**Fabric-covered companion robot for children, with wall charger and projector**

**Who needs it**
- Municipal day-care centres, which buy by tender for many sites. Children need a calm companion to follow, hug and play with.
- Each site's caretaker maintains it with ordinary hand tools.

**What it does**
- Shows feelings on its face, sees, hears and speaks.
- Moves both arms, turns its head at least 50° each way and nods at least 15° each way.
- Picks a soft toy off the floor in front of it: 0.2 kg, about 200 mm wide.
- Warms its chest to 40 °C for a hug.
- The wall unit charges it and projects pictures.

**Targets**
- Volume: 1,000 a year.
- Height up to 1,000 mm, base up to 450 mm across, width up to 800 mm with the arms at rest.
- Robot and wall unit together: up to 17 kg.
- Speed: at least 0.35 m/s.
- Two hours of play on a charge, at an average of 45 W. Recharged within 4 hours.

**Safety**
- Upright, it does not tip on a 10° slope.
- It stops before an open stair edge, forwards and backwards.
- Gaps that fingers can reach between moving parts follow EN 71-1: under 5 mm or over 12 mm.
- A plain stop control, within an adult's reach from behind, takes power off all motion and heat. The body must not fall forward when that happens.
- No mains voltage in the robot. Its lead comes away when someone trips over it.

**Surroundings**
- Indoors, on hard floors and short carpet.
- The wall unit hangs about 1.6 m up on a plastered wall, and plugs into an existing CEE 7/3 socket with an 86 mm plate.

**Care**
- The cloth on chest and back comes off by hand for washing.
- The battery can be changed on site.

## Design

**What a toy on the floor demands**

The toy decides the layout. With shoulders at 537 mm and an arm of 480 mm, the robot can stand upright and reach down. But the toy lies about 300 mm ahead of the robot's middle, beyond the skirt, and there the hands end about 160 mm above the floor. If the torso bows 30° about an axis at 260 mm, the shoulders move 138 mm forward and sink to 500 mm. The hands then reach about 50 mm. Longer arms would do it too, but they would hang near the floor and load every shoulder drive. I choose the bow.

**A base that stands when the motors are dead**

A two-wheeled balancing base is narrow and agile, but the stop control would make it fall. I use two driven wheels of 100 mm on a 280 mm track, with four ball castors. The rear pair is sprung, so that the wheels keep their grip.

The nearest tipping edge runs from a front castor to a wheel, 121 mm from the middle. On a 10° slope a centre of mass over the middle may therefore be 121 / tan 10° = 686 mm high. With the arms down, only the head reaches above that. Facing uphill, the sprung castors can sink 10 mm and add 4°, which leaves 121 / tan 14° = 485 mm. Even with half the mass at shoulder height and half at the waist axis, the centre is at (537 + 260) / 2 = 399 mm.

At 460°/s the wheels would give 8.0 rad/s × 0.05 m = 0.40 m/s. Because of the stairs, the controller holds them to 424°/s: 7.4 rad/s × 0.05 m = 0.37 m/s. Each motor is rated at 1 N·m, so the pair pushes with 2 / 0.05 = 40 N. Rolling on carpet, at 5% of 12 kg, takes 6 N.

Three cliff sensors look ahead through the skirt and two look back from under the chassis. The side beams meet the floor 70 mm ahead of the front castors. I estimate a stop in 65 mm from 0.40 m/s, and so in 65 × (0.37 / 0.40)² = 56 mm from 0.37 m/s.

**The waist must hold without power**

About 6 kg lies above the waist. With the arms out its centre is some 0.25 m ahead of the axis: 6 × 9.81 × 0.25 = 15 N·m. Two large servos would stall at 21 N·m together, but would drop the torso when switched off. A self-locking worm gearmotor, rated at 6 N·m, drives a 17-tooth steel pinion and a 68-tooth aluminium wheel. That is 24 N·m before gear losses, and I rate it at 20.

At the 30 N·m peak the teeth carry 30 / 0.051 = 588 N. Two 6001 bearings in aluminium towers take this, with a static rating of about 2.4 kN each. The wheel's four M4 screws, 18 mm from the axis, pass 417 N each into the spine. The pinion has bearings of its own, so the motor shaft carries torque only. Sleeved pins stop the bow two degrees past each end.

**Arms that yield to a child**

Every arm joint uses a bus servo with its own driver and encoder, which saves eight separate motor controllers with those of the neck.

- Swing: an arm of about 1 kg with half the toy needs 9.81 × (0.23 + 0.048) = 2.7 N·m. The drive is rated at 4. A clutch slips at 6 N·m, about 12 N at the hand. Two 6805 bearings carry the arm, and a pin in a pocket limits the turn, so that a slipping clutch cannot wind up the lead.
- Spread: 35° outward would bring the arm's crown within about 7 mm of the shoulder cap, where it could trap a finger. The range therefore ends at 15°, and lugs on the fork stop the arm at 17°, with 12.7 mm left. That is at most 37° off plumb in use, so 2.7 × sin 37° = 1.6 N·m against 3.
- Elbow: about 0.6 N·m for forearm and toy, and 0.25 N·m for the rubber sleeve, against 1.5. The slotted sleeve keeps the cloth's shape without a visible hinge.

**Neck and head**

The turn runs through 19 and 37 teeth, which puts the servo beside the neck and leaves a 22 mm bore for leads. A 6809 bearing carries the head. Turning a 1.3 kg head is hardest in the bow: 1.3 × 9.81 × sin 30° × 0.07 = 0.45 N·m against 1. So is nodding, with the head bent down a further 20°: its centre then lies about 100 mm ahead of the axis and takes 1.3 N·m against 1.5, so that servo drives directly.

The head shell is 270 mm wide inside but its mouth is 242 mm. An injection mould's solid core could not come out, and two halves would leave a seam over the crown. It is blow-moulded in ABS, and its mouth is machined.

**Cloth outside, closed gaps beneath**

Torso cloth lies on 8 mm foam over an ABS shell. A film heater of 20 W sits between cloth and foam, with thermistors and a 43 °C cut-out. The shell ends in a lip that follows the domed waist guard at 3.5 mm or less and stays 14 mm from the skirt. Only foam and cloth hang lower. The cover's two halves meet on hook-and-loop tape.

**Processes for 1,000 a year**

Apart from the head's, the visible shells are worth injection moulds at this volume; one torso moulding serves front and back. Die-cast frames would need a die for each member. I laser-cut and fold the frame from 2 and 3 mm 5052 sheet instead, with press nuts where it is too thin for threads. The chassis is steel, which puts mass low. Bearing seats and shafts are turned or milled. Folded parts keep an inside radius of one thickness, and mouldings have draft.

**Mains stays on the wall**

The battery holds 12.8 V × 8 Ah = 102 Wh, or 2.3 hours at 45 W. Charging at 3 A takes 8 / 3 = 2.7 hours and a little more at the end. The 65 W wall supply feeds the charger's 44 W output and about 11 W for projector, controller and fan. A magnetic plug lets go at 10 N.

Leads pass through the hollow shoulder shafts and neck, with loops for the arm joints, and cross the waist beside its axis. The stop at the back of the shoulder cap opens the motor rail, which also feeds the heater. The wheels then brake into a resistor.

**Building it and opening it again**

Wheels, castors, battery and boards go on the chassis first, then the waist as a unit. Skirt, guard and underbody close the base. The shoulder beam follows, then the arms, built aside. The arms' leads are plugged in while the frame is open; chest, back, neck and head come last. For a new battery, the underbody's six screws and the hatch's four come out. The skirt's four come out too, so that it slides up and frees the way to the battery's plug on the drive board. Two screws free a hand with its sleeve.

**Check against the brief**

- Volume: met; no process needs more than 1,000 a year.
- Height: met, about 902 mm with the head tilted back. Base: met, 388 mm, or 450 mm once enlarged. Width: met, about 690 mm, or 706 mm with straight arms.
- Mass: estimated at 13.5 kg with the wall unit, or 16.5 kg with the heavier base, which leaves 0.5 kg for finger guards and arm springs; to be weighed.
- Speed: met, 0.37 m/s. Slope: met.
- Head: met, 60° and 20° each way.
- Toy: reach and torque met, though the larger base pushes the toy out to 331 mm, where the hands end about 60 mm above the floor: 500 − √(480² − (331 − 138)²). Grip to be tested.
- Run time: met by calculation, 2.3 hours when new; below 90 / 102 = 88% of its capacity the battery must be changed. Recharge: met, about 3 hours.
- Chest at 40 °C: to be tested.
- Stairs: to be tested. From 0.40 m/s the forward margin would be only 5 mm; from 0.37 m/s it is 14 mm. Backwards, at 0.2 m/s, the beams lead the castors by 59 mm and the stop takes about 20 mm. The larger base carries the beams 70 × 450 / 388 = 81 mm ahead, and its added 3 kg stretch the stop to 65 × 15 / 12 × (0.37 / 0.40)² = 70 mm at most.
- Finger gaps: missed in several places. Under each shoulder, the edge of the arm's opening stands about 8 mm from the cup inside it. Each arm can also close on the side of the torso, and the edge of its opening on the shoulder's neck. Through the opening under the chin, small fingers can reach the nod fork, whose ends close on the head's frame. The controller must stop each arm with over 12 mm left at the torso and the wider skirt, where a spring must hold it when the power is off; whether that spring can turn the dead servo, and leaves the hands their grip, is to be tested. Rubber bellows must close the arms' openings and the one under the chin; spread and nod have 1.4 and 0.2 N·m to spare for them.
- Stop: met. The worm holds the torso, while arms and head sink slowly. Bowed, with the toy at arm's length, the robot keeps its centre of mass 66 mm inside the front castors. A head that looks up comes down to about 613 mm at the back, and would cover part of a tab on the collar. On the shoulder cap the tab ends at 600 mm, clear of the head, with 4.6 mm behind it. The main switch on the skirt is the second stop.
- Mains and socket: met. Wall mounting: met, 1.6 m up on four screws in 40 mm plugs, with 1.5 × 9.81 / 4 = 4 N of weight on each. Breakaway lead: met for a straight pull, at 10 N; a sideways pull is to be tested, and the recess widened if the plug catches in it.
- Face, cameras, microphones, speaker and projector: fitted; how well they work is to be tested. Short carpet: drive force met, ride to be tested.
- Washing: met for chest and back. The other covers are bonded.
- Battery change and hand tools: met.

The main weakness is a pull. At head height 118 N × 0.121 / 0.76 = 19 N tips the robot, and a child can pull harder. I have kept the small base, but it must grow to the 450 mm allowed, with wheels, castors and cliff beams moved out in proportion and the skirt flared below its present mouth, and gain 3 kg low down, to 16.5 kg in all: 147 N × (0.121 × 450 / 388) / 0.76 = 27 N. A child may beat that too, so a pull test must set the final size, and the buyer allow it. The castors also climb a square 10 mm sill badly: each ball needs a push of twice its load. The buyer must be asked whether any site has such sills, which would need ramps.

Missing from the model below, and all needed before its release:
- larger, heavier base
- finger guards, arm springs, and arm limits at torso and skirt

design.py (build123d, millimetres) builds the pieces and their assembly, and ends with product, the parts list, where each made piece names the folder of its shop programs. Its other words: bodies: what moves as one, the first standing still; joins: how the copies of a body hold; joints: a tree, each at 0 in the pose drawn; couples: gears, screws, belts and cables; rolls: how it runs on the floor; springs: their two ends; cables: drawn only; order: each copy with the way it comes from, and how far; show: about six seconds of the product at work; along: threaded on before the wire is fixed; slings: cloth or cord fast to two bodies; yearly: how many are made in a year; spec: the ratings, loads, sizes and flows of such a product; drives: what moves each axis; tools: tool points with their payload. Part 1 of 5:

FILE: design.py
"""Fabric-covered companion robot for children, with its wall charger and projector. The robot faces -x."""
import math
from functools import cache

from build123d import *


# ---- Walls, sheet and fasteners; machine screws carry a dry nylon locking patch, as liquid lock cracks ABS
DRAFT, SHUT_OFF = 1, 3
WALL, LIGHT_WALL = 2.4, 2
THIN, THICK = 2, 3  # sheet metal, bent at a radius of one thickness
CLOTH, FOAM, RUBBER = 1, 8, 3
CLEAR = {2.5: 2.9, 2.9: 3.3, 3: 3.4, 4: 4.5}
PILOT, BOSS_D = 2.3, 6  # for 2.9 mm thread-forming screws
PITCH = {2.5: 0.45, 3: 0.5, 4: 0.7}
NUT_HOLE = {3: 4.2, 4: 5.4}  # self-clinching nuts and standoffs
STANDOFF, BOARD_T, BOARD_CORNER, LEAD_IN = 8, 1.6, 3, 0.5
M3_TAPPED, M3_DRILLED, M4_TAPPED, M4_DRILLED = 9, 12, 11, 14  # depths of blind threads
SEAT_GRIP, GLUE_GAP = 0.02, 0.1  # on the diameter; bearing seats are N7, pin holes P7
PIN_D, PIN_L, STOP_SPARE = 6, 20, 2  # hardened stop pins ISO 8734, which meet two degrees or more past a joint's range
PIN_HOLE, SPIGOT_H = PIN_D - SEAT_GRIP, LIGHT_WALL + 0.2  # a hub's spigot stands through its cover, so that the fork is clamped on metal

# ---- Skirt and underbody
SKIRT_R, SKIRT_Z, SKIRT_TOP, SKIRT_WALL = 194, 25, 237, 3.3
SKIRT_LINE = ((SKIRT_R, SKIRT_Z), 90 + DRAFT, ((135,), (900, 6)))  # widest at the hem, for draft
SKIRT_THROAT, SKIRT_MOUTH = 230, (184.8, 185.6)
LUG_R, LUG_ANGLES, LUG_W, LUG_H, INSERT_D, INSERT_L = 172, (-133, -35, 35, 133), 18, 22, 4, 6
PORT_W, PORT_H, PORT_Z, PORT_FLOOR = 128, 60, 192, 169
PLUG_D, PLUG_Y, PLUG_H = 47, -33, 22
CHARGE_SOCKET_D = 22  # thread M22 x 1
BAND_W, BAND_Z, BAND_ROWS, BAND_HOLE, BAND_PITCH = 248, 127, 7, 2, 3.8  # square holes
FLOOR_GAP, UNDERBODY_R = 15, 184
UNDERBODY_SCREWS = [(115, 104), (115, -104), (-115, 104), (-115, -104), (-130, 0), (143, 0)]
ROUND_HOLE, MAIN_SWITCH_ANGLE, MAIN_SWITCH_Z = 20, 105, 130  # a standard 20 mm rocker, and the sensors' windows, in the skirt's right side and front

# ---- Chassis and what it carries
CHASSIS_Z, CHASSIS_R = 26, 190
DECK = CHASSIS_Z + THIN
WHEEL_D, WHEEL_W, TRACK, RIM_D = 100, 25, 280, 89
AXLE_Z, MOTOR_FACE, MOTOR_D, MOTOR_PCD, MOTOR_PILOT, AXLE_D, AXLE_FLAT, AXLE_L = WHEEL_D / 2, 118, 36, 28, 20, 8, 3, 26
MOTOR_FEET = [(x, inward) for x in (-26, 26) for inward in (13, 25)]
# Upright, the robot stands on a slope of 23 degrees. Bowed, with 0.2 kg at arm's length, its centre of mass is 66 mm inside the castors.
FRONT_CASTOR, REAR_CASTOR, CASTOR_D, CASTOR_BALL, CASTOR_SPAN = (-150, 52), (144, 66), 42, 36, 56
BATTERY, BATTERY_X, BATTERY_GAP, BATTERY_LEAD_Y = (65, 151, 93), 85, 2, -28
CRADLE_SCREWS = [(x, y) for x in (-20, 20) for y in (-89, 89)]
HATCH_SCREWS = [(x, y) for x in (-42, 42) for y in (-13, 13)]
COMPUTER_HOLES = [(x, y) for x in (-24.5, 24.5) for y in (-29, 29)]
DRIVE_BOARD, DRIVE_BOARD_X = (76, 180), -86
DRIVE_BOARD_HOLES = [(x, y) for x in (-33, 33) for y in (-85, 85)]
BOARD_BUMPERS, BUMPER_D = [(-22, -12), (-22, 34), (23, -2), (23, 26)], 10  # they take the push of the plugs
PANEL_X, PANEL_TOP, PANEL_W, PANEL_FEET = 157, 226, 124, [(142, -22), (142, 22)]
PANEL_TAB_W, PANEL_TAB_PLAY = 8, (0.4, 1)  # a tab at each top corner stands in a slot of the waist guard
CHARGER_Z, CHARGER_HOLES = 66, [(x, y) for x in (-24, 24) for y in (-10, 10)]
PORT_SCREWS = [(-57, 0), (-4, 14), (42, -10)]
VENT_Y, VENT_SIZE, VENT_SCREWS = 30, 50, [(-20, -20), (20, 20)]
POST_D, POST_R, POST_ANGLES = 8, 175, (-78, -42, 42, 78)
# Stairs. Three beams meet the floor at R268: 70 mm and more ahead of the front castors, and outside the wheels' track. From 0.37 m/s the robot stops in 56 mm.
# Two beams meet it at R208, 59 mm behind the rear castors; the robot backs at 0.2 m/s, and stops in 20 mm.
SENSOR_POSTS, SENSOR_POST_R, SENSOR_POST_W, SENSOR_KNEE_Z, SENSOR_SLOPE, CLIFF_DIP, OBSTACLE_Z = (-145, 180, 145), 164, 24, 72, 24, 40, 108
SENSOR, SENSOR_SCREWS, SENSOR_FEET = (20, 12, 7), [(-6.5, 0), (6.5, 0)], [(175, -6), (175, 6)]
REAR_SENSORS, REAR_DIP, SENSOR_R, SENSOR_EAR, SENSOR_LEAD, SENSOR_LEAD_D = (-12, 12), 35, 173, 13, (171, 0), 14

# ---- Waist
WAIST_Z, WAIST_SHAFT_D, WAIST_BEARING, BOW = 260, 12, (12, 28, 8), 30  # bearing 6001
TOWER_Y, TOWER_T, TOWER_FOOT, TOWER_SCREW_X, TOWER_DOWEL_X = 56, 10, (22, 46), 39, 28
TOWER_BORE, DOWEL_HOLE, TIE_X, TIE_Z = 23, (4 - SEAT_GRIP, 7.5), 30, 100
WAIST_MODULE, WAIST_TEETH, PINION_TEETH, GEAR_W, HUB_PCD = 1.5, 68, 17, 10, 36
PINION_DROP = WAIST_MODULE * (WAIST_TEETH + PINION_TEETH) / 2
WAIST_BACKLASH, PINION_W, PINION_HUB, PINION_HUB_D, WORM_SHAFT_L = 0.1, 11, 10, 18, 20
PINION_BEARING, PINION_SEAT, PINION_BORE, PINION_ROD_D = (12, 24, 6), 8.5, 21, 14  # bearing 6901
WEIGHT_HOLE, WEIGHT_PCD = 16, 68
WORM_HOLES = [(x, y) for x in (-14, 14) for y in (9, -33)]
KEY, KEY_L, KEY_DEPTH, KEYWAY_TO = 4, 10, 2.5, 7.8  # DIN 6885
FLAT_W, FLAT_DEPTH = 6, 1
STOP_R, STOP_D, STOP_L, LEVER_W = 42, 10, 11, 10
STOP_ANGLE = BOW / 2 + STOP_SPARE + math.degrees(math.asin((STOP_D + LEVER_W) / 2 / STOP_R))
ENCODER_SPAN = 38
GUARD_R, GUARD_Z, GUARD_TOP, GUARD_X, GUARD_FLANGE_R, GUARD_FLANGE_X = 162, 229, 345, -22, 184, 12
# Fingers (EN 71-1: under 5 mm or over 12). The torso's hard shell stays 14 mm or more from the skirt, and ends in a lip that follows the guard at 3.5 mm or less.
# Only foam and cloth hang below it, and they give way.
SHELL_HEM, SHELL_LIP_R = 255, GUARD_R + 3.5
SPRING_D, SPRING_WIRE, SPRING_HOOK, SPRING_EYE_Z = 16, 2, 10, 236

# ---- Torso
HEM_Z, CLOTH_TOP, NECK_SEAM = 237, 572, 604
TORSO_LINE = ((182.5, HEM_Z), 90, ((200, 16), (130,), (1100, 7), (70,)))
NECKLINE_R, NECKLINE_Z = 108, 615
SPINE_X, SPINE_HALF, SPINE_BOTTOM, SPINE_TOP, SPINE_FRONT = 65, 42, 228, 550, -20
SPINE_LEADS, SPINE_LEAD_D = [(0, 320), (0, 375), (0, 500)], 32
STAY_Z, STAY_X, STAY_H, STAY_SCREWS, STAY_NUT_Y = 375, 112, 24, (16, 44), 58
STRUT_SCREW_Z, STRUT_SCREW_YS, STRUT_LEAD_Z, BREAST_W = 513, (-8, 8), 405, 32
BEAM_Z, BEAM_SCREW_Z, BEAM_SCREW_YS = 560, 540, (-22, -11, 11, 22)
TORSO_BOARD, TORSO_BOARD_Z = (64, 84), 438
TORSO_BOARD_HOLES = [(x, y) for x in (-27, 27) for y in (-37, 37)]
HEATER_Z, HEATER_ARC, HEATER_T, HEATER_LEAD_Z, HEATER_LEAD_D = (385, 490), 76, 0.6, 405, 12  # the hole passes a JST PH plug
TAPE_Z, TAPE_ARC, TAPE_T, TAPE_ANGLES = (245, 475), 7, 1, (-85, 85)

# ---- Shoulder: depths run inward from the joint's centre along the swing axis
SHOULDER_Y, SHOULDER_Z, ARM_LEAN = 154, 537, 22
CUP_R, CUP_DROP, CUP_FLOOR, CUP_RIM, CUP_NOTCH, ARM_OPENING = 52.5, 4, 40, 6, 32, 92
HUB_D, HUB_SPIGOT_D, HUB_BORE, HUB_END_D, HUB_END, HUB_SCREWS = 40, 37, 10, 20, 101.5, [(x, y) for x in (-14, 14) for y in (-7.5, 7.5)]
SHOULDER_BEARING, HOUSING_D, HOUSING_NOSE, WING, HOUSING_PCD = (25, 37, 7), 52, 57, 79, 45  # bearing 6805
SWING_PIN, SWING_PIN_L, SWING_LUG, SWING_LUG_Y, SWING_MID = 53, 18, 50, -4, 45
SWING_POCKET_R, SWING_POCKET_CORNER = 24, 1.5
SWING_SERVO, CRADLE_HALF, CRADLE_SPAN, CRADLE_HOLE, WING_HOLE = 112, 22, (-46, 18), 5.2, 36
CIRCLIP_D, CIRCLIP_W, JOURNAL_END = 23.9, 1.3, 82  # groove for DIN 471-25
LOOM_EXIT, LOOM_EXIT_D, MAGNET_D, MAGNET_W = 86, 6.5, 32, 3
EYELET = (4.8, LOOM_EXIT_D - GLUE_GAP, 4)  # it lines the lead's way out of the shaft
SLIP_AT, SLIP_RING, SLIP_HUB_D, SLIP_HUB_L = 93, (16, 18, 8), 26, 15  # seats for a tolerance ring BN 18 x 8
SLIP_COAT = 0.04  # hard anodising under the ring; half of it grows outward
SPLINE_D, SPLINE_ROOT, SPLINE_TEETH, SPLINE_L = 10, 9, 24, 9.5  # the servo's serrated output
SWING_FEET = [(x, y) for x in (-33.5, 33.5) for y in (-36, 8)]
SWING_ENCODER = (-26, 97)

# ---- Bus servos: width, depth, length over and under the axis, horn and its screw circle
BIG, SMALL = (33.5, 44, 13.75, 44.75, 26, 22), (28.5, 34, 11.25, 35.25, 20.5, 16)
HORN, SERVO_SOCKET_Y = 3, -22
BIG_FACE_HOLES = [(x, y) for x in (-13.5, 13.5) for y in (9.5, -40)]
BIG_SIDE_HOLES = [(y, z) for y in (-8, -36) for z in (-10, -34)]
SMALL_FACE_HOLES = [(x, y) for x in (-11, 11) for y in (-14, -31)]
BIG_END_HOLES = [(x, z) for x in (-9, 9) for z in (-10, -34)]
CLOSE_FIT, HORN_RECESS = 2.7, (8, 2)  # a close hole for M2.5; the horn's centring recess
YOKE_W, BUSH_D, BUSH_L, BUSH_FLANGE, BUSH_FLANGE_D = 26, 9, HORN + THICK + 0.4, 1.5, 14

# ---- Arm: lengths run down from the shoulder's centre
ARM_W, ARM_T, ARM_CROWN = 144, 88, 10  # one oval section from shoulder to wrist
ARM_SEAM, ELBOW, ELBOW_BEND, ELBOW_R, SPIGOT = 195, 246, 28, 165, 9
WRIST, HAND_L, HAND_DOME, HAND_TAPER = 85, 149, 84, 2
CURVED_SEAM = ((-80, -38.5), -2.5, ((300, 20), (75, -32), (15,)))  # from the back of the forearm to the front
SPAR_Z, ARM_SCREWS = BIG[0] / 2, [(x, y) for x in (-17, 17) for y in (-72, -172)]
SPREAD, SPREAD_TAB_W, SPREAD_LUG = (-20, 15), 10, (8, 21)  # the spar's tabs meet the fork's lugs two degrees past each end of the spread, the upper one with 12.7 mm left at the shoulder cap
ELBOW_YOKE_L, WRIST_SCREW, WRIST_FLOOR, CUFF_HOLE = 40, 10, 3.2, 68
ELBOW_SLOTS, ELBOW_SLOT_W, ELBOW_SPINE = range(12, 120, 31), 22, 30  # they close by 62 mm, where the full bend takes 52
BEAD, KEY_HOLE_D = 0.7, 6

# ---- Neck and head
NECK_MODULE, NECK_TEETH, NECK_PINION_TEETH, NECK_GEAR_Z, NECK_GEAR_W = 1.5, 37, 19, 563.5, 6
NECK_CENTRES, NECK_BACKLASH = NECK_MODULE * (NECK_TEETH + NECK_PINION_TEETH) / 2, 0.2
NECK_PEGS, NECK_PEG_D, NECK_PEG_HOLE = [(0, -35), (0, 35)], 4, 4.15  # in a hole and a slot, they set the gears' centres
NECK_BEARING, NECK_BEARING_Z, NECK_BORE, NECK_PCD, NECK_TOP = (45, 58, 7), 573, 22, 35, 598  # bearing 6809
NECK_LEGS = [(x, y) for x in (-20, 20) for y in (-35, 35)]
NECK_TURN, NECK_PIN_R, NECK_SPIGOT_D, NECK_SEAT, COLLAR_SCREWS = 60, 16.75, 35, 612, [(-21, 0), (21, 0)]
NOD_Z, GROMMET_D, NECK_YOKE_HOLES = 652, 16, [(x, y) for x in (-8.5, 8.5) for y in (-11.5, 11.5)]
NOD, NOD_HORN = 20, (43, 32.5)  # the head's frame meets the fork's horns two degrees past each end of the nod
COLLAR_R, COLLAR_TOP = 67, 640
TAB_W, TAB_H, TAB_X, TAB_Z, NAPE_X = 26, 34, 99.5, 583, 88  # on the shoulder cap, below a head that looks up; under 5 mm behind the tab
HEAD_Z, FACE_SEAM_X, FACE_R, HEAD_WALL = 760, -95, 123, 2.2
HEAD_LINE = ((FACE_R, 0), 65, ((145, 20), (320, 19), (104, 60), "close"))
FACE_LINE = ((FACE_R, 0), 115, ((100, 29), "close"))
THROAT_W, THROAT_X = 160, 12  # 12 mm or more from collar and tab at any nod
FRAME_STAND, FRAME_SCREWS = 11, [(x, y) for x in (-20, 20) for y in (-36, 20)]
FRAME_W, FRAME_END, TAIL_NECK, TAIL_W, TAIL_SLOPE, TAIL_FOOT, SINK_D = 56, 32, 100, 14, 50, (7, 12), 6.72  # countersink for ISO 10642 M3
BARB, BARB_W, BARB_Y, CHIN_W = 0.7, 18, 70, 120  # the face's spigot is left out at the chin, for fingers
MOUTH_R, MOUTH_LIP, MOUTH_GROOVE = 121.1, 1.2, 3  # machined
EYE_X, EYE_Y, EYE_D, EYE_TOWER, EYE_SCREW, EYE_CLEARANCE = 49, -7, 30, 40, 7, 33
LED_PITCH, LED_FIELD, LED_BOARD_R, LED_BOARD_Z, GRID_GAP, GRID_RIB = 14, 86, 96, 27, 1, 1.5
LED_SCREWS = [(x, y) for x in (-49, 49) for y in (-63, 63)]
DIFFUSER_PCD, MICROPHONE_D, MICROPHONE_R, MICROPHONE_ANGLES = 212, 6, 104, (90, 210, 330)
CAMERA_BOARD_HOLES = [(x, y) for x in (-18, 18) for y in (-14, 14)]

# ---- Plugs on the three boards: middle of each socket
DRIVE_PLUGS = {"battery": (4, -83), "torso power": (-29, -50), "charger": (30, -68), "left wheel": (31, -14), "right wheel": (31, 10), "waist motor": (31, 30),
               "main switch": (30, 70), "torso signals": (12, 84), "computer": (-12, 84), "waist encoder": (-20, -84), **{f"sensor {k + 1}": (-32, 13.5 * (k - 2)) for k in range(8)}}
TORSO_PLUGS = {"power": (-10, -36), "signals": (11, -36), "heater": (27, -24), "neck": (-13, 37), "face": (0, 37), "stop": (11, 37),
               **{f"{name} {lead}": (side * x, y) for side, name in ((-1, "left"), (1, "right")) for lead, x, y in (("encoder", 27, -11), ("swing", 27, 1), ("arm", 26, 16))}}
LED_LEAD = (0, -14)

# ---- Wall unit
WALL_AT, WALL_TURN = (53, 613, 1609), 56
BRACKET_W, BRACKET_H, BRACKET_R, BACKING, BACKING_HOLE = 124, 152, 26, 3, 11
WALL_SCREWS, KEYHOLE, KEYHOLE_DROP = [(x, y) for x in (-44, 44) for y in (-30, 38)], (5.5, 10.5), 12
WALL_PLUG = (3.8, 8, 40)
LOCK_SCREW_Y, LOCK_SCREW_Z, WALL_FLANGE = 46, 16, 23  # the screws stand clear of the corners and of the plate's bends
SUPPLY_HOLES, EARTH_AT = [(x, y) for x in (-32, 32) for y in (-19, 19)], (12, -44)
BRACKET_VENTS, BRACKET_VENT_D, AIR_HOLE, FAN_DUCT = [(x, z) for x in range(-30, 31, 10) for z in (44, 54, 64)], 4, 25, (33, 36)
POD_R, POD_OUT, POD_TILT, POD_BACK = 131, 104, 29, 20
POD_LINE = ((POD_R, 0), 91, ((23, 70), (130, 14), "close"))
POD_BACK_LINE = ((POD_R - CLOTH, 0), 91, ((POD_BACK, 89), (90,)))
POD_SCREWS, POD_JOINT = [(x, y) for x in (-85, 85) for y in (-50, 50)], 10
POD_MOUNTS = [(x, y) for x in (-35, 35) for y in (0, 52)]
POD_VENTS, POD_VENT_R, LENS_D, LENS_Z = 72, 120, 12, 8
PROJECTOR_Y, PROJECTOR_SCREWS, POD_FAN_AT, POD_FAN_SCREWS, POD_STAND = -84, [(-32, 0), (32, 0)], (0, 26), [(-16, -16), (16, 16)], -8
CONTROLLER_AT, CONTROLLER_SCREWS = (-64, -14), [(0, -18), (0, 18)]
MAINS_EXIT, CHARGE_EXIT, GLAND_HOLE, GATE_HOLE = (-9, 26), (20, 86), 12.2, 10  # for glands M12
SOCKET_AT, SOCKET_SIZE, MAINS_CORD, CHARGE_CORD = (-9, -1086), 86, 5.5, 4.5

LOW, HIGH = (Align.CENTER, Align.CENTER, Align.MIN), (Align.CENTER, Align.CENTER, Align.MAX)
CUT, KEEP = Mode.SUBTRACT, Mode.INTERSECT


# ======================================================================== Drawing aids
def tan(degrees):
    return math.tan(math.radians(degrees))


def polar(r, degrees):
    return r * math.cos(math.radians(degrees)), r * math.sin(math.radians(degrees))


def ring_of(d, count=4, start=45):
    return [polar(d / 2, start + 360 * k / count) for k in range(count)]


def contour(start, heading, steps, inset=0.0, lead=0.0):
    """Tangent lines (length,) and arcs (radius, turn to the left); "close" domes it to the axis. inset moves it to the left."""
    at, edges = Vector(*start), []
    left = lambda way: Vector(*polar(1, way + 90))
    if lead:
        edges.append(Edge.make_line(at + left(heading) * inset - Vector(*polar(lead, heading)), at + left(heading) * inset))
    for step in steps:
        if step == "close":
            step = (at.X / math.sin(math.radians(heading)), 180 - heading)
        if len(step) == 1:
            end = at + Vector(*polar(step[0], heading))
            edges.append(Edge.make_line(at + left(heading) * inset, end + left(heading) * inset))
        else:
            radius = math.copysign(*step)
            centre = at + left(heading) * radius
            edges.append(Edge.make_three_point_arc(*(centre - left(heading + step[1] * f) * (radius - inset) for f in (0, 0.5, 1))))
            heading += step[1]
            end = centre - left(heading) * radius
        at = end
    return edges


def spun(line, inset, bottom, top=1000):
    """The solid of revolution about Z that lies inset inside a contour, between two heights."""
    edges = contour(*line, inset, lead=12)
    first, last = edges[0] @ 0, edges[-1] @ 1
    with BuildPart() as body:
        with BuildSketch(Plane.XZ):
            with BuildLine():
                add(edges)
                Polyline(*([last] if last.X > 0.01 else []), (0, last.Y), (0, first.Y), first)
            make_face()
            with Locations((0, bottom)):
                Rectangle(1000, top - bottom, align=(Align.CENTER, Align.MIN), mode=KEEP)
        revolve(axis=Axis.Z)
    return body.part


def strip(line, half):
    """The face that lies within half a width to each side of a contour."""
    one, other = (contour(*line, side * half) for side in (1, -1))
    return Face(Wire([*one, *other, Edge.make_line(one[0] @ 0, other[0] @ 0), Edge.make_line(one[-1] @ 1, other[-1] @ 1)]))


def folded(corners, t):
    """The section of a sheet whose middle runs through the corners, bent at an inside radius of t."""
    legs = [Vector(*b) - Vector(*a) for a, b in zip(corners, corners[1:])]
    ways = [math.degrees(math.atan2(leg.Y, leg.X)) for leg in legs]
    turns = [0, *((b - a + 180) % 360 - 180 for a, b in zip(ways, ways[1:])), 0]
    steps = []
    for leg, before, after in zip(legs, turns, turns[1:]):
        steps += [(leg.length - 1.5 * t * (tan(abs(before) / 2) + tan(abs(after) / 2)),), (1.5 * t, after)]
    return strip((corners[0], ways[0], steps[:-1]), t / 2)


def holes(points, d, plane=Plane.XY, depth=None):
    """Holes through all, or blind ones that go down from the plane."""
    with Locations(plane), Locations(*points):
        Cylinder(d / 2, depth or 1600, align=HIGH if depth else (Align.CENTER,) * 3, mode=CUT)


def tapped_holes(points, d, plane):
    tapped, drilled = {3: (M3_TAPPED, M3_DRILLED), 4: (M4_TAPPED, M4_DRILLED)}[d]
    holes(points, d, plane, tapped)
    holes(points, d - PITCH[d], plane, drilled)


def drafted(d, length, draft=DRAFT):
    """A round post that hangs from z = 0, where it is d across, and widens toward its root."""
    return Solid.make_cone(d / 2 + length * tan(draft), d / 2, length, Plane.XY.offset(-length))


def posts(spots, d, length, draft=DRAFT / 2, within=None):
    found = [spot * drafted(d, length, draft) for spot in spots]
    return [post & within for post in found] if within else found


def pilots(spots, depth):
    """Cored holes for thread-forming screws, which go up from each spot."""
    add([spot * Solid.make_cone(PILOT / 2 + 0.05, PILOT / 2 + 0.05 - depth * tan(0.6 * DRAFT), depth) for spot in spots], mode=CUT)


def at_height(points, z, flip=False):
    return [Pos(x, y, z) * Rot(180 * flip, 0, 0) for x, y in points]


def tapered(width, height, radius, z0, z1, draft=DRAFT):
    """A rounded block that narrows from z0 to z1."""
    shrink = abs(z1 - z0) * tan(draft)
    with BuildPart() as block:
        for z, less in ((z0, 0), (z1, shrink)):
            with BuildSketch(Plane.XY.offset(z)):
                if 2 * radius >= height:
                    SlotOverall(width - 2 * less, height - 2 * less)
                else:
                    RectangleRounded(width - 2 * less, height - 2 * less, radius - less)
        loft(ruled=True)
    return block.part


def gear_face(module, teeth, backlash, pressure=20):
    """Involute spur teeth, one of them centred on +X."""
    pitch = module * teeth / 2
    base, tip, root = pitch * math.cos(math.radians(pressure)), pitch + module, pitch - 1.25 * module
    roll = lambda r: math.degrees(math.tan(a := math.acos(min(base / r, 1))) - a)
    half = lambda r: 90 / teeth - math.degrees(backlash / 2 / pitch) + roll(pitch) - roll(r)
    foot, edges = max(base, root), []
    for k in range(teeth):
        on = lambda r, side, turn=360 * k / teeth: polar(r, turn + side * half(r))
        for side in (-1, 1):
            edges.append(Edge.make_three_point_arc(*(on(r, side) for r in (foot, (foot + tip) / 2, tip))))
            if foot > root:
                edges.append(Edge.make_line(on(root, side), on(foot, side)))
        edges += [Edge.make_line(on(tip, -1), on(tip, 1)), Edge.make_line(on(root, 1), on(root, -1, 360 * (k + 1) / teeth))]
    return Face(Wire(edges))


def round_part(steps):
    """A turned part from the corners (radius, z) of its half section."""
    with BuildPart() as part:
        with BuildSketch(Plane.XZ):
            with BuildLine():
                Polyline(*steps, close=True)
            make_face()
        revolve(axis=Axis.Z)
    return part.part


# ======================================================================== Base
def band_holes():
    reach, count = (BAND_W - BAND_ROWS * BAND_PITCH) / 2, int(BAND_W / BAND_PITCH / 2)
    grid = [(i * BAND_PITCH, (j - BAND_ROWS // 2) * BAND_PITCH) for i in range(-count, count + 1) for j in range(BAND_ROWS)]
    return [(y, BAND_Z + z) for y, z in grid if math.hypot(max(abs(y) - reach, 0), z) < BAND_ROWS * BAND_PITCH / 2]


def skirt_openings():
    """The port's window and the perforations, which one slide forms."""
    with BuildSketch(Plane.YZ.offset(SKIRT_R + 4)) as openings:
        with Locations((0, PORT_Z)):
            SlotOverall(PORT_W, PORT_H)
        with Locations(*band_holes()):
            Rectangle(BAND_HOLE, BAND_HOLE)
    return [Solid.extrude(face, (-62, 0, 0)) for face in openings.sketch.faces()]


POSTS, LUGS = [polar(POST_R, angle) for angle in POST_ANGLES], [polar(LUG_R, angle) for angle in LUG_ANGLES]


@cache
def plain_skirt():
    with BuildPart() as skirt:
        add(spun(SKIRT_LINE, 0, SKIRT_Z, SKIRT_TOP))
        add(spun(SKIRT_LINE, SKIRT_WALL, SKIRT_Z - 1), mode=CUT)
        with Locations((0, 0, SKIRT_THROAT)):
            Cone(*SKIRT_MOUTH, SKIRT_TOP + 1 - SKIRT_THROAT, align=LOW, mode=CUT)
    return skirt.part


def on_skirt(angle, z):
    """On the skirt's outside: z points outward, y up."""
    return Rot(0, 0, angle) * Pos(SKIRT_R - (z - SKIRT_Z) * tan(DRAFT), 0, z) * Rot(0, -DRAFT, 0) * Location(Plane.YZ)


CLIFF_SEAT = Pos(SENSOR_POST_R, 0, SENSOR_KNEE_Z) * Rot(0, CLIFF_DIP, 0) * Location(Plane.YZ) * Pos(0, SENSOR_SLOPE / 2, THIN / 2)
SENSOR_TOP_R, SENSOR_BROW_Z = (start + way for start, way in zip((SENSOR_POST_R, SENSOR_KNEE_Z), polar(SENSOR_SLOPE, 90 - CLIFF_DIP)))
OBSTACLE_SEAT = Pos(SENSOR_TOP_R + THIN / 2, 0, OBSTACLE_Z) * Location(Plane.YZ)
CLIFF_WINDOW_Z = round(CLIFF_SEAT.position.Z - (SKIRT_R - SKIRT_WALL / 2 - CLIFF_SEAT.position.X) * tan(CLIFF_DIP))
SENSOR_WINDOWS = [on_skirt(angle, z) for angle in SENSOR_POSTS for z in (CLIFF_WINDOW_Z, OBSTACLE_Z)]
MAIN_SWITCH = on_skirt(MAIN_SWITCH_ANGLE, MAIN_SWITCH_Z)


@cache
def make_skirt():
    with BuildPart() as skirt:
        add(plain_skirt())
        for spot in (*SENSOR_WINDOWS, MAIN_SWITCH):
            holes([(0, 0)], ROUND_HOLE, Plane(spot), 2 * SKIRT_WALL)
        add(Compound(skirt_openings()), mode=CUT, clean=False)
    return skirt.part


@cache
def make_sensor_post():
    """Carries a cliff sensor under its slope and an obstacle sensor above it."""
    foot = DECK + THIN / 2
    corners = [(SENSOR_FEET[0][0] + 7, foot), (SENSOR_POST_R, foot), (SENSOR_POST_R, SENSOR_KNEE_Z), (SENSOR_TOP_R, SENSOR_BROW_Z), (SENSOR_TOP_R, OBSTACLE_Z + 7)]
    with BuildPart() as post:
        extrude(Plane.XZ * folded(corners, THIN), amount=SENSOR_POST_W / 2, both=True)
        holes(SENSOR_FEET, NUT_HOLE[3], Plane.XY.offset(DECK + THIN), THIN)
        for seat in (CLIFF_SEAT, OBSTACLE_SEAT):
            holes(SENSOR_SCREWS, CLEAR[2.5], Plane(seat), THIN)
    return post.part


LUG_BACK, LUG_BOSS = SKIRT_R - SKIRT_WALL - 3, (8.4, 10)


def insert_hole():
    """The 4 mm hole of a standard M3 heat-set insert, whose 4.6 mm knurl melts into it."""
    return Pos(LUG_R, 0, DECK + INSERT_L + 2) * drafted(INSERT_D - 0.1, INSERT_L + 2, 0.6 * DRAFT)


@cache
def make_skirt_lug():
    """Bonded inside the hem and screwed to the chassis from below. With its four screws out, the skirt slides up over the torso."""
    (boss_d, boss_h), top = LUG_BOSS, DECK + LUG_H
    with BuildPart() as lug:
        with BuildSketch(Plane.YZ.offset(LUG_R)):
            Polygon((-1, DECK), (1, DECK), (0.7, top), (-0.7, top), align=None)
        extrude(amount=LUG_BACK + 1 - LUG_R)
        split(bisect_by=Plane((LUG_BACK, 0, top - 2), z_dir=(1, 0, -1)))
        add(Pos(LUG_BACK + 5, 0) * tapered(10, LUG_W, 1, DECK, top))
        add(spun(SKIRT_LINE, SKIRT_WALL + GLUE_GAP / 2, DECK), mode=KEEP)
        add(Pos(LUG_R, 0, DECK + boss_h) * drafted(boss_d, boss_h))
        add(insert_hole(), mode=CUT)
    return lug.part


def on_rim(angle, z):
    return Pos(*polar(SENSOR_R, angle), z) * Rot(0, 0, angle)


def turned(points, angle):
    return [tuple((Rot(0, 0, angle) * Pos(*point)).position)[:2] for point in points]


CASTORS = [(x, side * y) for x, y in (FRONT_CASTOR, REAR_CASTOR) for side in (-1, 1)]
CASTOR_SPOTS = [Pos(x, y, CASTOR_BALL / 2) * Rot(0, 0, math.degrees(math.atan2(y, x))) for x, y in CASTORS]
UNDERBODY_LINE = ((UNDERBODY_R, 0), 92, ((6,), (5, 88), (170,)))


def sensor_window(angle):
    return on_rim(angle, -1) * Pos(9, 0) * tapered(20, 13, 2, 0, CHASSIS_Z - FLOOR_GAP + 2, SHUT_OFF)


@cache
def make_underbody():
    """Drawn bottom up: z runs down from the chassis."""
    depth, wells = CHASSIS_Z - FLOOR_GAP, at_height(UNDERBODY_SCREWS, 0, True)
    with BuildPart() as pan:
        add(spun(UNDERBODY_LINE, 0, 0))
        add(spun(UNDERBODY_LINE, WALL, -1), mode=CUT)
        add(posts(wells, 12, depth - 1))
        with BuildSketch(Plane.XY.offset(depth - 1)):
            for angle in (0, 45, 90, 135):
                Rectangle(220, 1.4, rotation=angle)
            Circle(14, mode=CUT)
        extrude(amount=-4.3)
        add(posts(at_height(UNDERBODY_SCREWS, WALL, True), 8, depth), mode=CUT)
        holes(UNDERBODY_SCREWS, CLEAR[3])
        holes(CASTORS, CASTOR_D + 3)
        holes(LUGS, 7)
        with Locations((0, TRACK / 2), (0, -TRACK / 2)):
            Box(84, WHEEL_W + 6, 40, mode=CUT)
        add([sensor_window(angle) for angle in REAR_SENSORS], mode=CUT)
    return pan.part


CHASSIS_NUTS = {
    "motor": [(x, side * (MOTOR_FACE - inward)) for side in (-1, 1) for x, inward in MOTOR_FEET],
    "castor": [tuple((spot * Pos(0, side * CASTOR_SPAN / 2)).position)[:2] for spot in CASTOR_SPOTS for side in (-1, 1)],
    "cradle": [(BATTERY_X + x, y) for x, y in CRADLE_SCREWS],
    "hatch": [(BATTERY_X + x, y) for x, y in HATCH_SCREWS],
    "sensor": [at for angle in REAR_SENSORS for at in turned([(SENSOR_R, SENSOR_EAR)], angle)],
    "board": [(DRIVE_BOARD_X + x, y) for x, y in DRIVE_BOARD_HOLES],
}
TOWER_MID = TOWER_Y + TOWER_T / 2
TOWER_SCREWS = [(x * TOWER_SCREW_X, y * TOWER_MID) for x in (-1, 1) for y in (-1, 1)]
TOWER_DOWELS = [(-side * TOWER_DOWEL_X, side * TOWER_MID) for side in (-1, 1)]
SENSOR_POST_SCREWS = [at for angle in SENSOR_POSTS for at in turned(SENSOR_FEET, angle)]


@cache
def make_chassis():
    with BuildPart() as plate:
        with BuildSketch():
            Circle(CHASSIS_R)
            with Locations((0, TRACK / 2), (0, -TRACK / 2)):
                RectangleRounded(98, WHEEL_W + 6, 4, mode=CUT)
            with Locations((BATTERY_X, 0)):
                Rectangle(BATTERY[0] + 1, BATTERY[1] + 1, mode=CUT)
            with Locations((BATTERY_X - BATTERY[0] / 2, BATTERY_LEAD_Y)):
                RectangleRounded(30, 16, 4, mode=CUT)
            RectangleRounded(50, 70, 10, mode=CUT)
        extrude(amount=THIN)
        holes(CASTORS, CASTOR_D + 1)
        holes(CHASSIS_NUTS["motor"] + CHASSIS_NUTS["cradle"], NUT_HOLE[4])
        holes([at for kind in ("castor", "hatch", "sensor", "board") for at in CHASSIS_NUTS[kind]] + UNDERBODY_SCREWS, NUT_HOLE[3])
        holes(TOWER_SCREWS + POSTS + PANEL_FEET, CLEAR[4])
        holes(TOWER_DOWELS, 4.2)
        holes(LUGS + SENSOR_POST_SCREWS, CLEAR[3])
        holes([SENSOR_LEAD], SENSOR_LEAD_D)
    return plate.part


@cache
def make_motor_bracket():
    """Origin on the gearmotor's face; z points to the wheel, y up."""
    foot = DECK + THIN / 2 - AXLE_Z
    with BuildPart() as bracket:
        extrude(Plane.ZY * folded([(THIN / 2, 21), (THIN / 2, foot), (-33, foot)], THIN), amount=34, both=True)
        with BuildSketch():
            Polygon((-34, -30), (34, -30), (34, -6), (14, 21), (-14, 21), (-34, -6), align=None)
        extrude(amount=40, both=True, mode=KEEP)
        holes([(0, 0)], MOTOR_PILOT + 0.3)
        holes(ring_of(MOTOR_PCD), CLEAR[3])
        holes([(x, -inward) for x, inward in MOTOR_FEET], CLEAR[4], Plane.XZ)
    return bracket.part


def flat_shaft(d, flat, z0, z1):
    with BuildPart() as shaft:
        with BuildSketch(Plane.XY.offset(z0)):
            Circle(d / 2)
            split(bisect_by=Plane.YZ.offset(flat), keep=Keep.BOTTOM)
        extrude(amount=z1 - z0)
    return shaft.part


RIM_MID, AXLE_HOLE = AXLE_L + WALL / 2, (AXLE_D + 0.04, AXLE_FLAT + 0.02)
WHEEL_MID = TRACK / 2 - MOTOR_FACE


def rim_body(inset):
    """The rim is fullest at its web, where the mould parts."""
    r, z0, z1 = RIM_D / 2 - inset, WHEEL_MID - WHEEL_W / 2, WHEEL_MID + WHEEL_W / 2
    return round_part([(0, z0), (r - (RIM_MID - z0) * tan(DRAFT), z0), (r, RIM_MID), (r - (z1 - RIM_MID) * tan(DRAFT), z1), (0, z1)])


@cache
def make_wheel():
    inside = RIM_D / 2 - 2.8
    with BuildPart() as wheel:
        add(rim_body(0))
        add(Pos(0, 0, AXLE_L) * drafted(2 * inside, 20), mode=CUT)
        add(Pos(0, 0, AXLE_L + WALL) * Rot(180, 0, 0) * drafted(2 * inside, 10), mode=CUT)
        add(Pos(0, 0, 10) * Rot(180, 0, 0) * drafted(13, AXLE_L - 9))
        for angle in (30, 90, 150):
            with BuildSketch(Plane.YZ.rotated((0, 0, angle))):
                Polygon((-0.6, 17), (0.6, 17), (0.8, RIM_MID), (-0.8, RIM_MID), align=None)
            extrude(amount=inside + 1, both=True)
        extrude(flat_shaft(*AXLE_HOLE, AXLE_L, AXLE_L + 1).faces().sort_by(Axis.Z)[0], amount=AXLE_L, taper=-0.6 * DRAFT, mode=CUT)
        holes([(0, 0)], CLEAR[4])
    return wheel.part


@cache
def make_tyre():
    with BuildPart() as tyre:
        with Locations((0, 0, WHEEL_MID)):
            Cylinder(WHEEL_D / 2, WHEEL_W)
            fillet(tyre.edges().filter_by(GeomType.CIRCLE), 3)
            Cylinder(RIM_D / 2 - 0.35, WHEEL_W, mode=CUT)
    return tyre.part


CRADLE_TOP = CHASSIS_Z + BATTERY[2] + BATTERY_GAP + THIN


@cache
def make_battery_cradle():
    half, foot, top = BATTERY[1] / 2 + 0.5 + THIN / 2, THIN / 2, CRADLE_TOP - DECK - THIN / 2
    with BuildPart() as cradle:
        extrude(Plane.YZ * folded([(-96, foot), (-half, foot), (-half, top), (half, top), (half, foot), (96, foot)], THIN), amount=31, both=True)
        holes(CRADLE_SCREWS, CLEAR[4])
        holes(COMPUTER_HOLES, NUT_HOLE[3])
        with BuildSketch(Plane.XZ):
            with Locations((0, top / 2)):
                RectangleRounded(32, 56, 8)
        extrude(amount=100, both=True, mode=CUT)
    return cradle.part


@cache
def make_battery_hatch():
    with BuildPart() as hatch:
        with BuildSketch():
            RectangleRounded(98, 84, 6)
        extrude(amount=THIN)
        holes(HATCH_SCREWS, CLEAR[3])
    return hatch.part


PANEL_TABS = [side * (PANEL_W - PANEL_TAB_W) / 2 for side in (-1, 1)]


@cache
def make_rear_panel():
    """Carries the port recess, the speaker and the fan. Its foot and its two tabs take a push on the plug."""
    mid, face = PANEL_X - THIN / 2, Plane.YZ.offset(PANEL_X)
    with BuildPart() as panel:
        extrude(Plane.XZ * folded([(mid - 23, DECK + THIN / 2), (mid, DECK + THIN / 2), (mid, GUARD_Z)], THIN), amount=PANEL_W / 2, both=True)
        with BuildSketch(face):
            with BuildLine():
                FilletPolyline((34, 0), (34, 70), (PANEL_W / 2, 95), (PANEL_W / 2, PANEL_TOP), (-PANEL_W / 2, PANEL_TOP), (-PANEL_W / 2, 95), (-34, 70), (-34, 0), radius=6, close=True)
            make_face()
            with Locations(*[(y, GUARD_Z) for y in PANEL_TABS]):
                RectangleRounded(PANEL_TAB_W, 2 * PANEL_TAB_W, LEAD_IN, align=(Align.CENTER, Align.MAX))
        extrude(amount=30, both=True, mode=KEEP)
        holes(PANEL_FEET, NUT_HOLE[4])
        holes(UNDERBODY_SCREWS[-1:], 7)
        holes([(y, CHARGER_Z + z) for y, z in CHARGER_HOLES], NUT_HOLE[3], face)
        holes([(side * VENT_Y, BAND_Z) for side in (-1, 1)], 42, face)
        holes([(side * VENT_Y + y, BAND_Z + z) for side in (-1, 1) for y, z in VENT_SCREWS], CLEAR[3], face)
        holes([(y, PORT_Z + z) for y, z in PORT_SCREWS], CLEAR[2.9], face)
        holes([(PLUG_Y, PORT_Z)], 26, face)
    return panel.part


PORT = Location(Plane.YZ) * Pos(0, PORT_Z, PORT_FLOOR)


def behind_skirt(gap=0.3):
    return PORT.inverse() * spun(SKIRT_LINE, SKIRT_WALL + gap, PORT_Z - 45)


def recess_body(out):
    with BuildPart() as body:
        add(tapered(PORT_W + 2 + 2 * out, PORT_H + 2 + 2 * out, PORT_H, 26, -out, 4))
        fillet(body.edges().group_by(Axis.Z)[0], LIGHT_WALL / 2 + out)
    return body.part


@cache
def make_port_recess():
    stand = PORT_FLOOR - PANEL_X
    with BuildPart() as recess:
        add(recess_body(LIGHT_WALL))
        add(behind_skirt(), mode=KEEP)
        add(posts(at_height(PORT_SCREWS, -stand, True), BOSS_D, stand - 1))
        add(recess_body(0), mode=CUT)
        pilots(at_height(PORT_SCREWS, -stand), stand - LIGHT_WALL)
        holes([(PLUG_Y, 0)], CHARGE_SOCKET_D + 0.3)
    return recess.part


def tapped_rod(length):
    with BuildPart() as rod:
        Cylinder(POST_D / 2, length, align=LOW)
        for end in (Plane.XY.offset(length), -Plane.XY):
            tapped_holes([(0, 0)], 4, end)
    return rod.part


POST_L = GUARD_Z - WALL - DECK


@cache
def make_skirt_post():
    return tapped_rod(POST_L)


@cache
def make_tower_tie():
    return tapped_rod(2 * TOWER_Y)


GUARD_LINE = ((GUARD_R + 0.6, GUARD_Z), 91, ((WAIST_Z - GUARD_Z + 3,), (GUARD_R, 34)))


def guard_sector():
    """The guard covers the back; its ends lean for the mould's shut-off."""
    return Pos(GUARD_X, 0, GUARD_Z) * Rot(0, SHUT_OFF, 0) * Solid.make_box(250, 500, 300, Plane((0, -250, -100)))


@cache
def make_waist_guard():
    with BuildPart() as guard:
        with BuildSketch(Plane.XY.offset(GUARD_Z - WALL)):
            Circle(GUARD_FLANGE_R)
            split(bisect_by=Plane.YZ.offset(GUARD_FLANGE_X))
        extrude(amount=WALL)
        add(spun(GUARD_LINE, 0, GUARD_Z - WALL, GUARD_TOP))
        add(spun(GUARD_LINE, LIGHT_WALL, GUARD_Z - WALL - 1), mode=CUT)
        add(guard_sector(), mode=KEEP)
        holes(POSTS, CLEAR[4])
        with BuildSketch(Plane.XY.offset(GUARD_Z)):
            with Locations(*[(PANEL_X - THIN / 2, y) for y in PANEL_TABS]):
                RectangleRounded(THIN + PANEL_TAB_PLAY[0], PANEL_TAB_W + PANEL_TAB_PLAY[1], LEAD_IN)
        extrude(amount=-WALL, mode=CUT)
    return guard.part


# ======================================================================== Waist
STOPS = [polar(STOP_R, -90 + side * STOP_ANGLE) for side in (-1, 1)]
TOWER_WORM_HOLES = [(x, y - PINION_DROP) for x, y in WORM_HOLES]
TOWER_ENCODER_HOLES = [(-ENCODER_SPAN / 2, 0), (ENCODER_SPAN / 2, 0)]
TOWER_TIES = [(side * TIE_X, TIE_Z - WAIST_Z) for side in (-1, 1)]


def tower_outline(allowance=0):
    foot, (inner, outer) = DECK - WAIST_Z, TOWER_FOOT
    sole = foot - allowance
    with BuildSketch() as outline:
        with BuildLine():
            Polyline((-26, 0), (-outer, foot + 50), (-outer, sole), (-inner, sole), (-inner, foot + 22))
            ThreePointArc((-inner, foot + 22), (0, foot + 22 + inner), (inner, foot + 22))
            Polyline((inner, foot + 22), (inner, sole), (outer, sole), (outer, foot + 50), (26, 0))
            ThreePointArc((26, 0), (0, 26), (-26, 0))
        make_face()
        with Locations((0, foot + 90)):
            RectangleRounded(44, 68, 10, mode=CUT)
        with Locations((0, -PINION_DROP)):
            Circle(PINION_BORE / 2 - allowance, mode=CUT)
        Circle(TOWER_BORE / 2 - allowance, mode=CUT)
    return outline.sketch


@cache
def make_waist_tower():
    """Origin on the waist axis at the inner face; y up, z outward."""
    top, foot = Plane.XY.offset(TOWER_T), Plane.XZ.offset(WAIST_Z - DECK)
    with BuildPart() as tower:
        extrude(tower_outline(), amount=TOWER_T, dir=(0, 0, 1))
        holes([(0, 0)], WAIST_BEARING[1] - SEAT_GRIP, top, WAIST_BEARING[2])
        holes([(0, -PINION_DROP)], PINION_BEARING[1] - SEAT_GRIP, top, PINION_SEAT)
        holes(TOWER_WORM_HOLES + TOWER_TIES, CLEAR[4])
        holes(STOPS, PIN_HOLE)
        holes(TOWER_ENCODER_HOLES, 3)
        feet = [(side * TOWER_SCREW_X, TOWER_T / 2) for side in (-1, 1)]
        tapped_holes(feet, 4, foot)
        holes([(TOWER_DOWEL_X, TOWER_T / 2)], DOWEL_HOLE[0], foot, DOWEL_HOLE[1])
    return tower.part


SHAFT_HALF, CLIP_AT, CLIP_D, CLIP_W = TOWER_Y + TOWER_T + 4, TOWER_Y + TOWER_T, 8, 1.05  # grooves for DIN 6799-8
WAVE_GAP, WAVE_T = 1, 0.25  # a wave washer under the right clip takes up the stack's 0.3 mm either way
CLIPS = {-1: CLIP_AT, 1: CLIP_AT + WAVE_GAP}
SHAFT_R, KEY_AT, FLAT_AT = WAIST_SHAFT_D / 2 - 0.01, SPINE_HALF + GEAR_W / 2, -SPINE_HALF - GEAR_W / 2
WEIGHT_HOLES = ring_of(WEIGHT_PCD, 6, 0)


@cache
def make_waist_shaft():
    r = SHAFT_R
    end = lambda at: [(r, at), (CLIP_D / 2, at), (CLIP_D / 2, at + CLIP_W), (r, at + CLIP_W), (r, SHAFT_HALF - LEAD_IN), (r - LEAD_IN, SHAFT_HALF), (0, SHAFT_HALF)]
    with BuildPart() as shaft:
        add(round_part([(x, -z) for x, z in end(CLIPS[-1])[::-1]] + end(CLIPS[1])))
        with BuildSketch(Plane.ZX.offset(WAIST_SHAFT_D / 2 - KEY_DEPTH)):
            with Locations((KEY_AT, 0)):
                SlotOverall(KEY_L, KEY)
        extrude(amount=5, mode=CUT)
        with Locations((0, WAIST_SHAFT_D / 2, FLAT_AT)):
            Box(WAIST_SHAFT_D, 2 * FLAT_DEPTH, FLAT_W, mode=CUT)
    return shaft.part


@cache
def make_waist_gear():
    with BuildPart() as gear:
        extrude(gear_face(WAIST_MODULE, WAIST_TEETH, WAIST_BACKLASH), amount=GEAR_W, dir=(0, 0, 1))
        holes([(0, 0)], WAIST_SHAFT_D)
        Box(KEY, KEYWAY_TO, GEAR_W, align=(Align.CENTER, Align.MIN, Align.MIN), mode=CUT)
        holes(ring_of(HUB_PCD), CLEAR[4])
        holes(WEIGHT_HOLES, WEIGHT_HOLE)
    return gear.part


PINION_Y, PINION_SHOULDER = SPINE_HALF + 0.5, TOWER_Y + TOWER_T - PINION_SEAT - 0.1  # from the robot's middle: the teeth's inner end, and the shoulders at both bearings
JOURNAL_R, ROD_END_L = PINION_BEARING[0] / 2 - 0.005, PINION_HUB - 0.5


def waist_pinion_outline():
    """From the journal's end to the hub's, with the teeth's tip circle."""
    collar, tip, end = PINION_SHOULDER - PINION_Y, WAIST_MODULE * (PINION_TEETH + 2) / 2, PINION_SHOULDER - PINION_Y + PINION_BEARING[2]
    return [(JOURNAL_R - LEAD_IN, end), (JOURNAL_R, end - LEAD_IN), (JOURNAL_R, collar), (PINION_ROD_D / 2, collar), (PINION_ROD_D / 2, PINION_W), (tip, PINION_W),
            (tip, 0), (PINION_HUB_D / 2, 0), (PINION_HUB_D / 2, -PINION_HUB)]

@cache
def make_waist_pinion():
    """Its journal runs in the right tower and its rod in the left, so that the motor's shaft carries torque only."""
    *journal, _, _, _, hub_end = waist_pinion_outline()
    length = journal[0][1]
    with BuildPart() as pinion:
        extrude(gear_face(WAIST_MODULE, PINION_TEETH, WAIST_BACKLASH), amount=PINION_W, dir=(0, 0, 1))
        add(round_part([(0, length), *journal, (0, PINION_W)]))
        Cylinder(hub_end[0], PINION_HUB, align=HIGH)
        add(flat_shaft(*AXLE_HOLE, -PINION_HUB, length), mode=CUT)
        holes([(0, 0)], PINION_BEARING[0], Plane.XY, PINION_HUB)
    return pinion.part


ROD_L = PINION_SHOULDER + PINION_Y - PINION_HUB


def pinion_rod_ends():
    """The end that is pressed into the pinion, and the journal, each from its tip."""
    end = lambda r, length: [(r - LEAD_IN, length), (r, length - LEAD_IN), (r, 0), (PINION_ROD_D / 2, 0)]
    return end(PINION_BEARING[0] / 2 + 0.025, ROD_END_L), [(r, -ROD_L - z) for r, z in end(JOURNAL_R, PINION_BEARING[2])]


@cache
def make_pinion_rod():
    pressed, journal = pinion_rod_ends()
    return round_part([(0, pressed[0][1]), *pressed, *journal[::-1], (0, journal[0][1])])


LEVER_R, LEVER_WELL = 25, (5, 9)


def lever_outline():
    with BuildSketch() as outline:
        Circle(LEVER_R)
        Rectangle(LEVER_W, STOP_R + 7, rotation=-BOW / 2, align=(Align.CENTER, Align.MAX))
        fillet(outline.vertices().filter_by(lambda v: -LEVER_R - 1 < v.Y < -1), 4)
    return outline.sketch


@cache
def make_stop_lever():
    with BuildPart() as lever:
        extrude(lever_outline(), amount=GEAR_W, dir=(0, 0, 1))
        holes([(0, 0)], WAIST_SHAFT_D)
        holes(ring_of(HUB_PCD), CLEAR[4])
        top = Plane.ZX.offset(LEVER_R)
        holes([(GEAR_W / 2, 0)], 4, top, LEVER_R)
        holes([(GEAR_W / 2, 0)], LEVER_WELL[0], top, LEVER_WELL[1])
    return lever.part


SPRING_FOOT, SPRING_HEAD = Vector(TIE_X, 0, TIE_Z), Vector(SPINE_X - THIN / 2, 0, SPRING_EYE_Z)
SPRING_L = round((SPRING_HEAD - SPRING_FOOT).length) - 2 * SPRING_HOOK


@cache
def make_helper_spring():
    with BuildPart() as spring:
        Cylinder(SPRING_D / 2, SPRING_L, align=LOW)
        holes([(0, 0)], SPRING_D - 2 * SPRING_WIRE)
    return spring.part


# ======================================================================== Torso
def shoulder(side):
    """The shoulder's centre: z points outward along the swing axis, y up the arm. side: -1 left, 1 right."""
    out = polar(1, ARM_LEAN)
    return Location(Plane((0, side * SHOULDER_Y, SHOULDER_Z), x_dir=(-side, 0, 0), z_dir=(0, side * out[0], out[1])))


def shoulder_bores(d):
    return [shoulder(side) * Solid.make_cylinder(d / 2, 50, Plane.XY.offset(-85)) for side in (-1, 1)]


@cache
def make_spine():
    web, side, back = SPINE_X - THIN / 2, SPINE_HALF - THIN / 2, Plane.YZ.offset(SPINE_X)
    with BuildPart() as spine:
        extrude(Plane.XY.offset(SPINE_BOTTOM) * folded([(SPINE_FRONT, -side), (web, -side), (web, side), (SPINE_FRONT, side)], THIN), amount=SPINE_TOP - SPINE_BOTTOM, dir=(0, 0, 1))
        with BuildSketch(Plane.XZ):
            with BuildLine():
                FilletPolyline((80, SPINE_BOTTOM), (SPINE_FRONT, SPINE_BOTTOM), (SPINE_FRONT, 290), (0, STAY_Z + 14), (44, 416), (44, SPINE_TOP), (80, SPINE_TOP), radius=6, close=True)
            make_face()
        extrude(amount=50, both=True, mode=KEEP)
        holes([(0, WAIST_Z)], WAIST_SHAFT_D + 1, Plane.XZ)
        holes([(x, WAIST_Z + z) for x, z in ring_of(HUB_PCD)] + [(x, STAY_Z) for x in STAY_SCREWS], NUT_HOLE[4], Plane.XZ)
        holes([(0, SPRING_EYE_Z)], 4, back, 4)
        holes([(y, BEAM_SCREW_Z) for y in BEAM_SCREW_YS], CLEAR[4], back, 4)
        holes([(0, BEAM_SCREW_Z)], CLEAR[3], back, 4)
        holes([(y, TORSO_BOARD_Z + z) for y, z in TORSO_BOARD_HOLES], NUT_HOLE[3], back, 4)
        holes(SPINE_LEADS, SPINE_LEAD_D, back, 4)
    return spine.part


@cache
def make_chest_stay():
    reach, mid = STAY_X - THIN / 2, SPINE_HALF + THIN / 2
    with BuildPart() as stay:
        extrude(folded([(-reach, STAY_NUT_Y + 9), (-reach, mid), (reach, mid), (reach, STAY_NUT_Y + 9)], THIN), amount=STAY_H / 2, both=True)
        holes([(side * x, 0) for side in (-1, 1) for x in STAY_SCREWS], CLEAR[4], Plane.XZ)
        holes([(STAY_NUT_Y, 0)], NUT_HOLE[3], Plane.YZ)
    return stay.part


@cache
def make_breast_strut():
    """Props the front of the shoulder beam on both chest stays: with the spine, the deck is carried at both ends."""
    web, side, foot, head = -SPINE_X - THIN / 2, SPINE_HALF - THIN / 2, STAY_Z - STAY_H / 2, STRUT_SCREW_Z + 8
    front, toe = Plane.YZ.offset(-SPINE_X - THIN), 7 - STAY_SCREWS[0]
    with BuildPart() as strut:
        extrude(Plane.XY.offset(foot) * folded([(toe, -side), (web, -side), (web, side), (toe, side)], THIN), amount=STAY_H, dir=(0, 0, 1))
        with BuildSketch(front):
            shoulder_y, waist_z = SPINE_HALF - 2 * THIN - 2, foot + STAY_H
            Polygon((-shoulder_y, waist_z), (shoulder_y, waist_z), (BREAST_W / 2, head), (-BREAST_W / 2, head), align=None)
        extrude(amount=THIN)
        holes([(-x, STAY_Z) for x in STAY_SCREWS], NUT_HOLE[4], Plane.XZ)
        holes([(y, STRUT_SCREW_Z) for y in STRUT_SCREW_YS], CLEAR[4], front)
        holes([(0, STRUT_LEAD_Z)], SPINE_LEAD_D, front)
    return strut.part


NECK_SERVO = Pos(-NECK_CENTRES, 0, BEAM_Z - THICK) * Rot(0, 0, 180)
NECK_STOP = NECK_TURN + STOP_SPARE + math.degrees(math.asin(PIN_D / 2 / NECK_PIN_R))


@cache
def make_shoulder_beam():
    """A deck for the neck, with a wing for each shoulder and flanges for the spine and the chest."""
    mid, wing = BEAM_Z - THICK / 2, shoulder(1) * Pos(0, 0, -WING - THICK / 2)
    tip = (wing * Pos(0, CRADLE_SPAN[0])).position
    knee = tip.Y - (mid - tip.Z) * tan(ARM_LEAN)
    front, back, hem = -SPINE_X + THICK / 2, SPINE_X - THIN - THICK / 2, BEAM_SCREW_Z - 9
    with BuildPart() as beam:
        extrude(Plane.YZ * folded([(-tip.Y, tip.Z), (-knee, mid), (knee, mid), (tip.Y, tip.Z)], THICK), amount=41, both=True)
        with BuildSketch(Plane.XY.offset(BEAM_Z - THICK)):
            Polygon((-41, -52), (41, -52), (54, -30), (54, 30), (41, 52), (-41, 52), (-58, 38), (-58, -30), align=None)
        extrude(amount=THICK)
        extrude(Plane.XZ * folded([(front, STRUT_SCREW_Z - 8), (front, mid), (0, mid)], THICK), amount=BREAST_W / 2, both=True)
        extrude(Plane.XZ * folded([(back, hem), (back, mid), (0, mid)], THICK), amount=30, both=True)
        deck = Plane.XY.offset(BEAM_Z)
        holes([(0, 0)], NECK_BORE, deck, THICK)
        with BuildSketch(deck):
            Polygon((0, 0), polar(40, -NECK_STOP), (40, 0), polar(40, NECK_STOP), align=None)
            Circle(NECK_PIN_R + PIN_D / 2 + 0.75, mode=KEEP)
        extrude(amount=-THICK, mode=CUT)
        holes([(-NECK_CENTRES, 0)], SMALL[4] + 1.5, deck, THICK)
        holes([(-NECK_CENTRES + x, -y) for x, y in SMALL_FACE_HOLES], CLOSE_FIT, deck, THICK)
        holes(NECK_LEGS, NUT_HOLE[4], deck, THICK)
        holes(NECK_PEGS[:1], NECK_PEG_HOLE, deck, THICK)
        with BuildSketch(deck):
            with Locations(NECK_PEGS[1]):
                SlotCenterToCenter(1, NECK_PEG_HOLE, rotation=90)
        extrude(amount=-THICK, mode=CUT)
        holes([(0, BEAM_SCREW_Z)], NUT_HOLE[3], Plane.YZ)
        holes([(y, BEAM_SCREW_Z) for y in BEAM_SCREW_YS], NUT_HOLE[4], Plane.YZ.offset(SPINE_X), 8)
        holes([(y, STRUT_SCREW_Z) for y in STRUT_SCREW_YS], NUT_HOLE[4], Plane.YZ)
        for side in (-1, 1):
            face = Plane(shoulder(side) * Pos(0, 0, -WING))
            holes([(0, 0)], WING_HOLE, face, THICK)
            holes(ring_of(HOUSING_PCD), CLEAR[3], face, THICK)
            holes(SWING_FEET, NUT_HOLE[4], face, THICK)
    return beam.part


SHELL, CLOTH_EYE = CLOTH + FOAM, HOUSING_D + 2
SHELL_WELLS = [Pos(x, y, z) * Rot(0, -90, 0) for x, y, z in ((STAY_X, -STAY_NUT_Y, STAY_Z), (STAY_X, STAY_NUT_Y, STAY_Z), (SPINE_X, 0, BEAM_SCREW_Z))]


def shell_span(above=0):
    """The back half, between rims that lean for the mould's shut-off."""
    lean, hem = 200 * tan(SHUT_OFF), SHELL_HEM + above
    with BuildPart() as span:
        with BuildSketch(Plane.XZ):
            Polygon((0, hem), (200, hem + lean), (200, CLOTH_TOP - lean), (0, CLOTH_TOP), align=None)
        extrude(amount=200, both=True)
    return span.part


def shell_hollow(wall):
    """What lies inside a wall of the shell and of the lip at its hem."""
    return (torso_body(SHELL + wall, 3) & shell_span(wall)) + Pos(0, 0, SHELL_HEM - 1) * Solid.make_cylinder(SHELL_LIP_R, 15)


def torso_body(inset, past=0):
    return spun(TORSO_LINE, inset, HEM_Z - past, CLOTH_TOP + past)
